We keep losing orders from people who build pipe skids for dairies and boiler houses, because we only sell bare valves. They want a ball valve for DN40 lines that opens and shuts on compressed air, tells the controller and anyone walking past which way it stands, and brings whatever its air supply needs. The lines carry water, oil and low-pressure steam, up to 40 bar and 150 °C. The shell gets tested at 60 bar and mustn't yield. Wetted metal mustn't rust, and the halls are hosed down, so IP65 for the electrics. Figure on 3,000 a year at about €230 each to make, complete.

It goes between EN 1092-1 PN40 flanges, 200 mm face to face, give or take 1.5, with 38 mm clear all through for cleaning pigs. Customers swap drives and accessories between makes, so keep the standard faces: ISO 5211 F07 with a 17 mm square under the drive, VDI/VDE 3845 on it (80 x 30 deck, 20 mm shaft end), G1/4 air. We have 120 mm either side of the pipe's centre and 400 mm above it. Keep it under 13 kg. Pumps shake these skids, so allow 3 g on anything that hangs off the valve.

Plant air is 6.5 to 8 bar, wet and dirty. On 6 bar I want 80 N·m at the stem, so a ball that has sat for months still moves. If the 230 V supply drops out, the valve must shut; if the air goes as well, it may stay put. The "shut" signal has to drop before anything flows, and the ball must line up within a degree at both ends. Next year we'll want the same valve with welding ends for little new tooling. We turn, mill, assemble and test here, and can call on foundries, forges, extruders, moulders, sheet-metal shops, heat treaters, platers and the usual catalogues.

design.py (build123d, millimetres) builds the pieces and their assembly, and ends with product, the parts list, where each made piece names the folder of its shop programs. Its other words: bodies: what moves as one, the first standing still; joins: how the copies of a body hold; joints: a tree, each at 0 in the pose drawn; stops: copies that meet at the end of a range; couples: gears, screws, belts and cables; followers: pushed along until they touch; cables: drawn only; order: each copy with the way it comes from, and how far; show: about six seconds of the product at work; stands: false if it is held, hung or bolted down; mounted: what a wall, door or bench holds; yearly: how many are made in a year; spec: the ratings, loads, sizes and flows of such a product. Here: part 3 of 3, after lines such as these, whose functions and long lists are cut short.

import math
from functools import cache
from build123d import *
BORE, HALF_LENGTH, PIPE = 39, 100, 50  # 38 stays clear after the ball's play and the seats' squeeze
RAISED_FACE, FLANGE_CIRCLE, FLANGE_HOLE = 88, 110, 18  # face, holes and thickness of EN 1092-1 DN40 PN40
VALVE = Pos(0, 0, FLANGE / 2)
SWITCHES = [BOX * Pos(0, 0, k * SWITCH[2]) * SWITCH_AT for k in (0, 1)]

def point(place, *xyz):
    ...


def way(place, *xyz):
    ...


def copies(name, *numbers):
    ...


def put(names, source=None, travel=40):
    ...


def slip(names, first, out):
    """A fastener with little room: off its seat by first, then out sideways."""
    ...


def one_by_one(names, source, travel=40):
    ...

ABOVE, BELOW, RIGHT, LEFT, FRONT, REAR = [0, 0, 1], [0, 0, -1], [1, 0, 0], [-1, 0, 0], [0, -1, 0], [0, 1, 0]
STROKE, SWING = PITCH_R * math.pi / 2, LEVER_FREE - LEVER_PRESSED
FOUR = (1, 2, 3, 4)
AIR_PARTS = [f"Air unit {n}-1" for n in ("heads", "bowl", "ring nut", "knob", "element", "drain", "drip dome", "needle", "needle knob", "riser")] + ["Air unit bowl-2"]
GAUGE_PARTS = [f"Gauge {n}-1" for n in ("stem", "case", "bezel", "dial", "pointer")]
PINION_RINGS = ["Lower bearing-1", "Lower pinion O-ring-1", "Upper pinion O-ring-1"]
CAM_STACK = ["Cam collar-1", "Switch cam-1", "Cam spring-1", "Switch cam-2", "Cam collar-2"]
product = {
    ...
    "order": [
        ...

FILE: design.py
        {"group": "actuator", "steps": [
            put(["Actuator body-1"]),
            # One hand holds bearing, ring and cam in the open cylinder until the pinion has passed them
            *[{"put": [name], "path": [[0, 0, -15], [100, 0, 0]]} for name in ("Upper bearing-1", "Thrust ring-1")],
            put(["Stop cam-1"], RIGHT, 110),
            {"group": "pinion", "steps": [put(["Pinion-1"]), put(PINION_RINGS[:2], BELOW), put(PINION_RINGS[2:], ABOVE)]},
            put(["@pinion"], BELOW, 140),
            *one_by_one(["Deck washer", "Shim ring", "Circlip"], ABOVE),
            # The pinion is turned past open, takes both racks at once and winds them in; shut, its slot lies square to the body
            *[step for n, side, back in ((1, RIGHT, FRONT), (2, LEFT, REAR)) for step in [
                {"group": f"piston {n}", "steps": [put([f"Piston-{n}"]), put([f"Piston band-{n}", f"Piston O-ring-{n}"], side), put([f"Guide pad-{n}"], back)]},
                put([f"@piston {n}"], side, 115)]],
            *[step for n, side, inward in ((1, RIGHT, LEFT), (2, LEFT, RIGHT)) for step in [
                {"group": f"cap {n}", "steps": [put([f"End cap-{n}"]), put([f"Cap O-ring-{n}"], inward)]},
                put([f"@cap {n}"], side),
                put(copies("Cap screw", *[4 * n - k for k in range(4)]), side)]],
            *[put(copies(name, 1, 2), REAR) for name in ("Adjuster", "Adjuster nut", "Port O-ring")],
            put(["Solenoid body-1", "Solenoid coil-1"], REAR), put(copies("Solenoid screw", 1, 2), REAR), put(["Tube elbow-1"], REAR),
            put(["Pinion cap-1"], ABOVE)]},
        put(["@actuator"], ABOVE),
        *[slip(copies(name, n, n + 2), [0, 0, -down], out) for name, down in (("Lock washer M8", 6), ("Pad bolt", 20.2)) for n, out in ((1, FRONT), (2, REAR))],

        {"group": "box", "steps": [
            put(["Box base-1"]), put(["Base bush-1"], ABOVE),
            {"group": "shaft", "steps": [put(["Box shaft-1"]), put(["Lower shaft O-ring-1"], BELOW), put(["Upper shaft O-ring-1"], ABOVE), put(["Shaft clip-1"], LEFT)]},
            put(["@shaft"], BELOW, 80),
            *one_by_one(CAM_STACK, ABOVE, 60), put(["Shaft clip-2"], LEFT, 15),
            *[step for n in (1, 2) for step in [
                {"group": f"switch {n}", "steps": [put([f"Microswitch-{n}", f"Microswitch lever-{n}"]), put(copies("Receptacle", 3 * n - 2, 3 * n - 1, 3 * n), way(SWITCHES[0], 1, 0, 0))]},
                put([f"@switch {n}"], ABOVE)]],
            put(copies("Switch screw", 1, 2), ABOVE), put(["Terminal strip-1"], ABOVE), put(copies("Strip screw", 1, 2), ABOVE),
            *one_by_one(["Earth lug", "Lock washer M4", "Earth screw", "Lid seal"], ABOVE),
            {"group": "lid", "steps": [
                put(["Box lid-1"]), put(["Lid bush-1"], BELOW),
                *one_by_one(["Indicator rotor", "Indicator mask", "Dome O-ring", "Dome"], ABOVE), put(copies("Dome screw", *FOUR), ABOVE),
                put(copies("Washer M5", 7, 8, 9, 10), ABOVE), put(copies("Lid screw", *FOUR), ABOVE), put(copies("Screw retainer", *FOUR), BELOW)]},
            put(["@lid"], ABOVE, 50),
            put(["Entry plug-1"], FRONT), put(["Entry plug-2"], REAR),
            put(["Bridge-1"], BELOW), put(copies("Lock washer M6", *FOUR), BELOW), put(copies("Box screw", *FOUR), BELOW),
            *[step for name, side, n in (("Tall foot-1", RIGHT, 1), ("Short foot-1", LEFT, 3)) for step in [
                {"put": [name], "path": [[-2.5 * side[0], 0, 0], [0, 0, -150]]}, put(copies("Washer M5", n + 2, n + 3), side, 15), put(copies("Lock washer M5", n + 2, n + 3), side, 15), put(copies("Side screw", n, n + 1), side, 15)]]]},
        put(["@box"], ABOVE),
        *[slip(copies(name, n), [0, 0, up], out) for name, up in (("Washer M5", 3), ("Lock washer M5", 3), ("Foot screw", 12.5)) for n, out in ((1, REAR), (2, FRONT))],
        {"group": "air", "steps": [put(AIR_PARTS), put(GAUGE_PARTS, LEFT), put(["Tube elbow-2"], FRONT), put(copies("Air unit bolt", 1, 2), ABOVE)]},
        put(["@air"], LEFT), put(copies("Air unit nut", 1, 2), RIGHT),
    ],
    "show": [{"move": {"right stroke": to}, "seconds": seconds} for to in (STROKE, 0) for seconds in (2, 1)],
    "spec": {
        "size": [263, None, 421], "grams": 12100, "volts": 230, "ip": 65,
        "mates": [["Flanged end-1", f"PCD {FLANGE_CIRCLE}"], ["Flanged end-2", f"PCD {FLANGE_CIRCLE}"], ["Actuator body-1", "G1/4"]],
        "work": [{"drive": "right stroke", "by": "fluid", "out": "turn", "travel": 90, "newtons": 50000, "rated": 6490}],
        "loads": [{"in": "Valve body-1", "bar": 40}, {"in": "Flanged end-1", "bar": 40}, {"in": "Actuator body-1", "bar": 8}, {"in": "End cap-1", "bar": 8}, {"joint": "turn", "newton_metres": 104}],  # the actuator against a stuck ball
        "flows": [{"of": "water", "bar": 40, "in": point(VALVE, 3 - HALF_LENGTH, 0, 0), "out": point(VALVE, HALF_LENGTH - 3, 0, 0), "open": {"right stroke": STROKE}, "shut": {"right stroke": 0}, "bore": BORE}],
    },
    "stands": False,
    "mounted": copies("Flanged end", 1, 2),
}
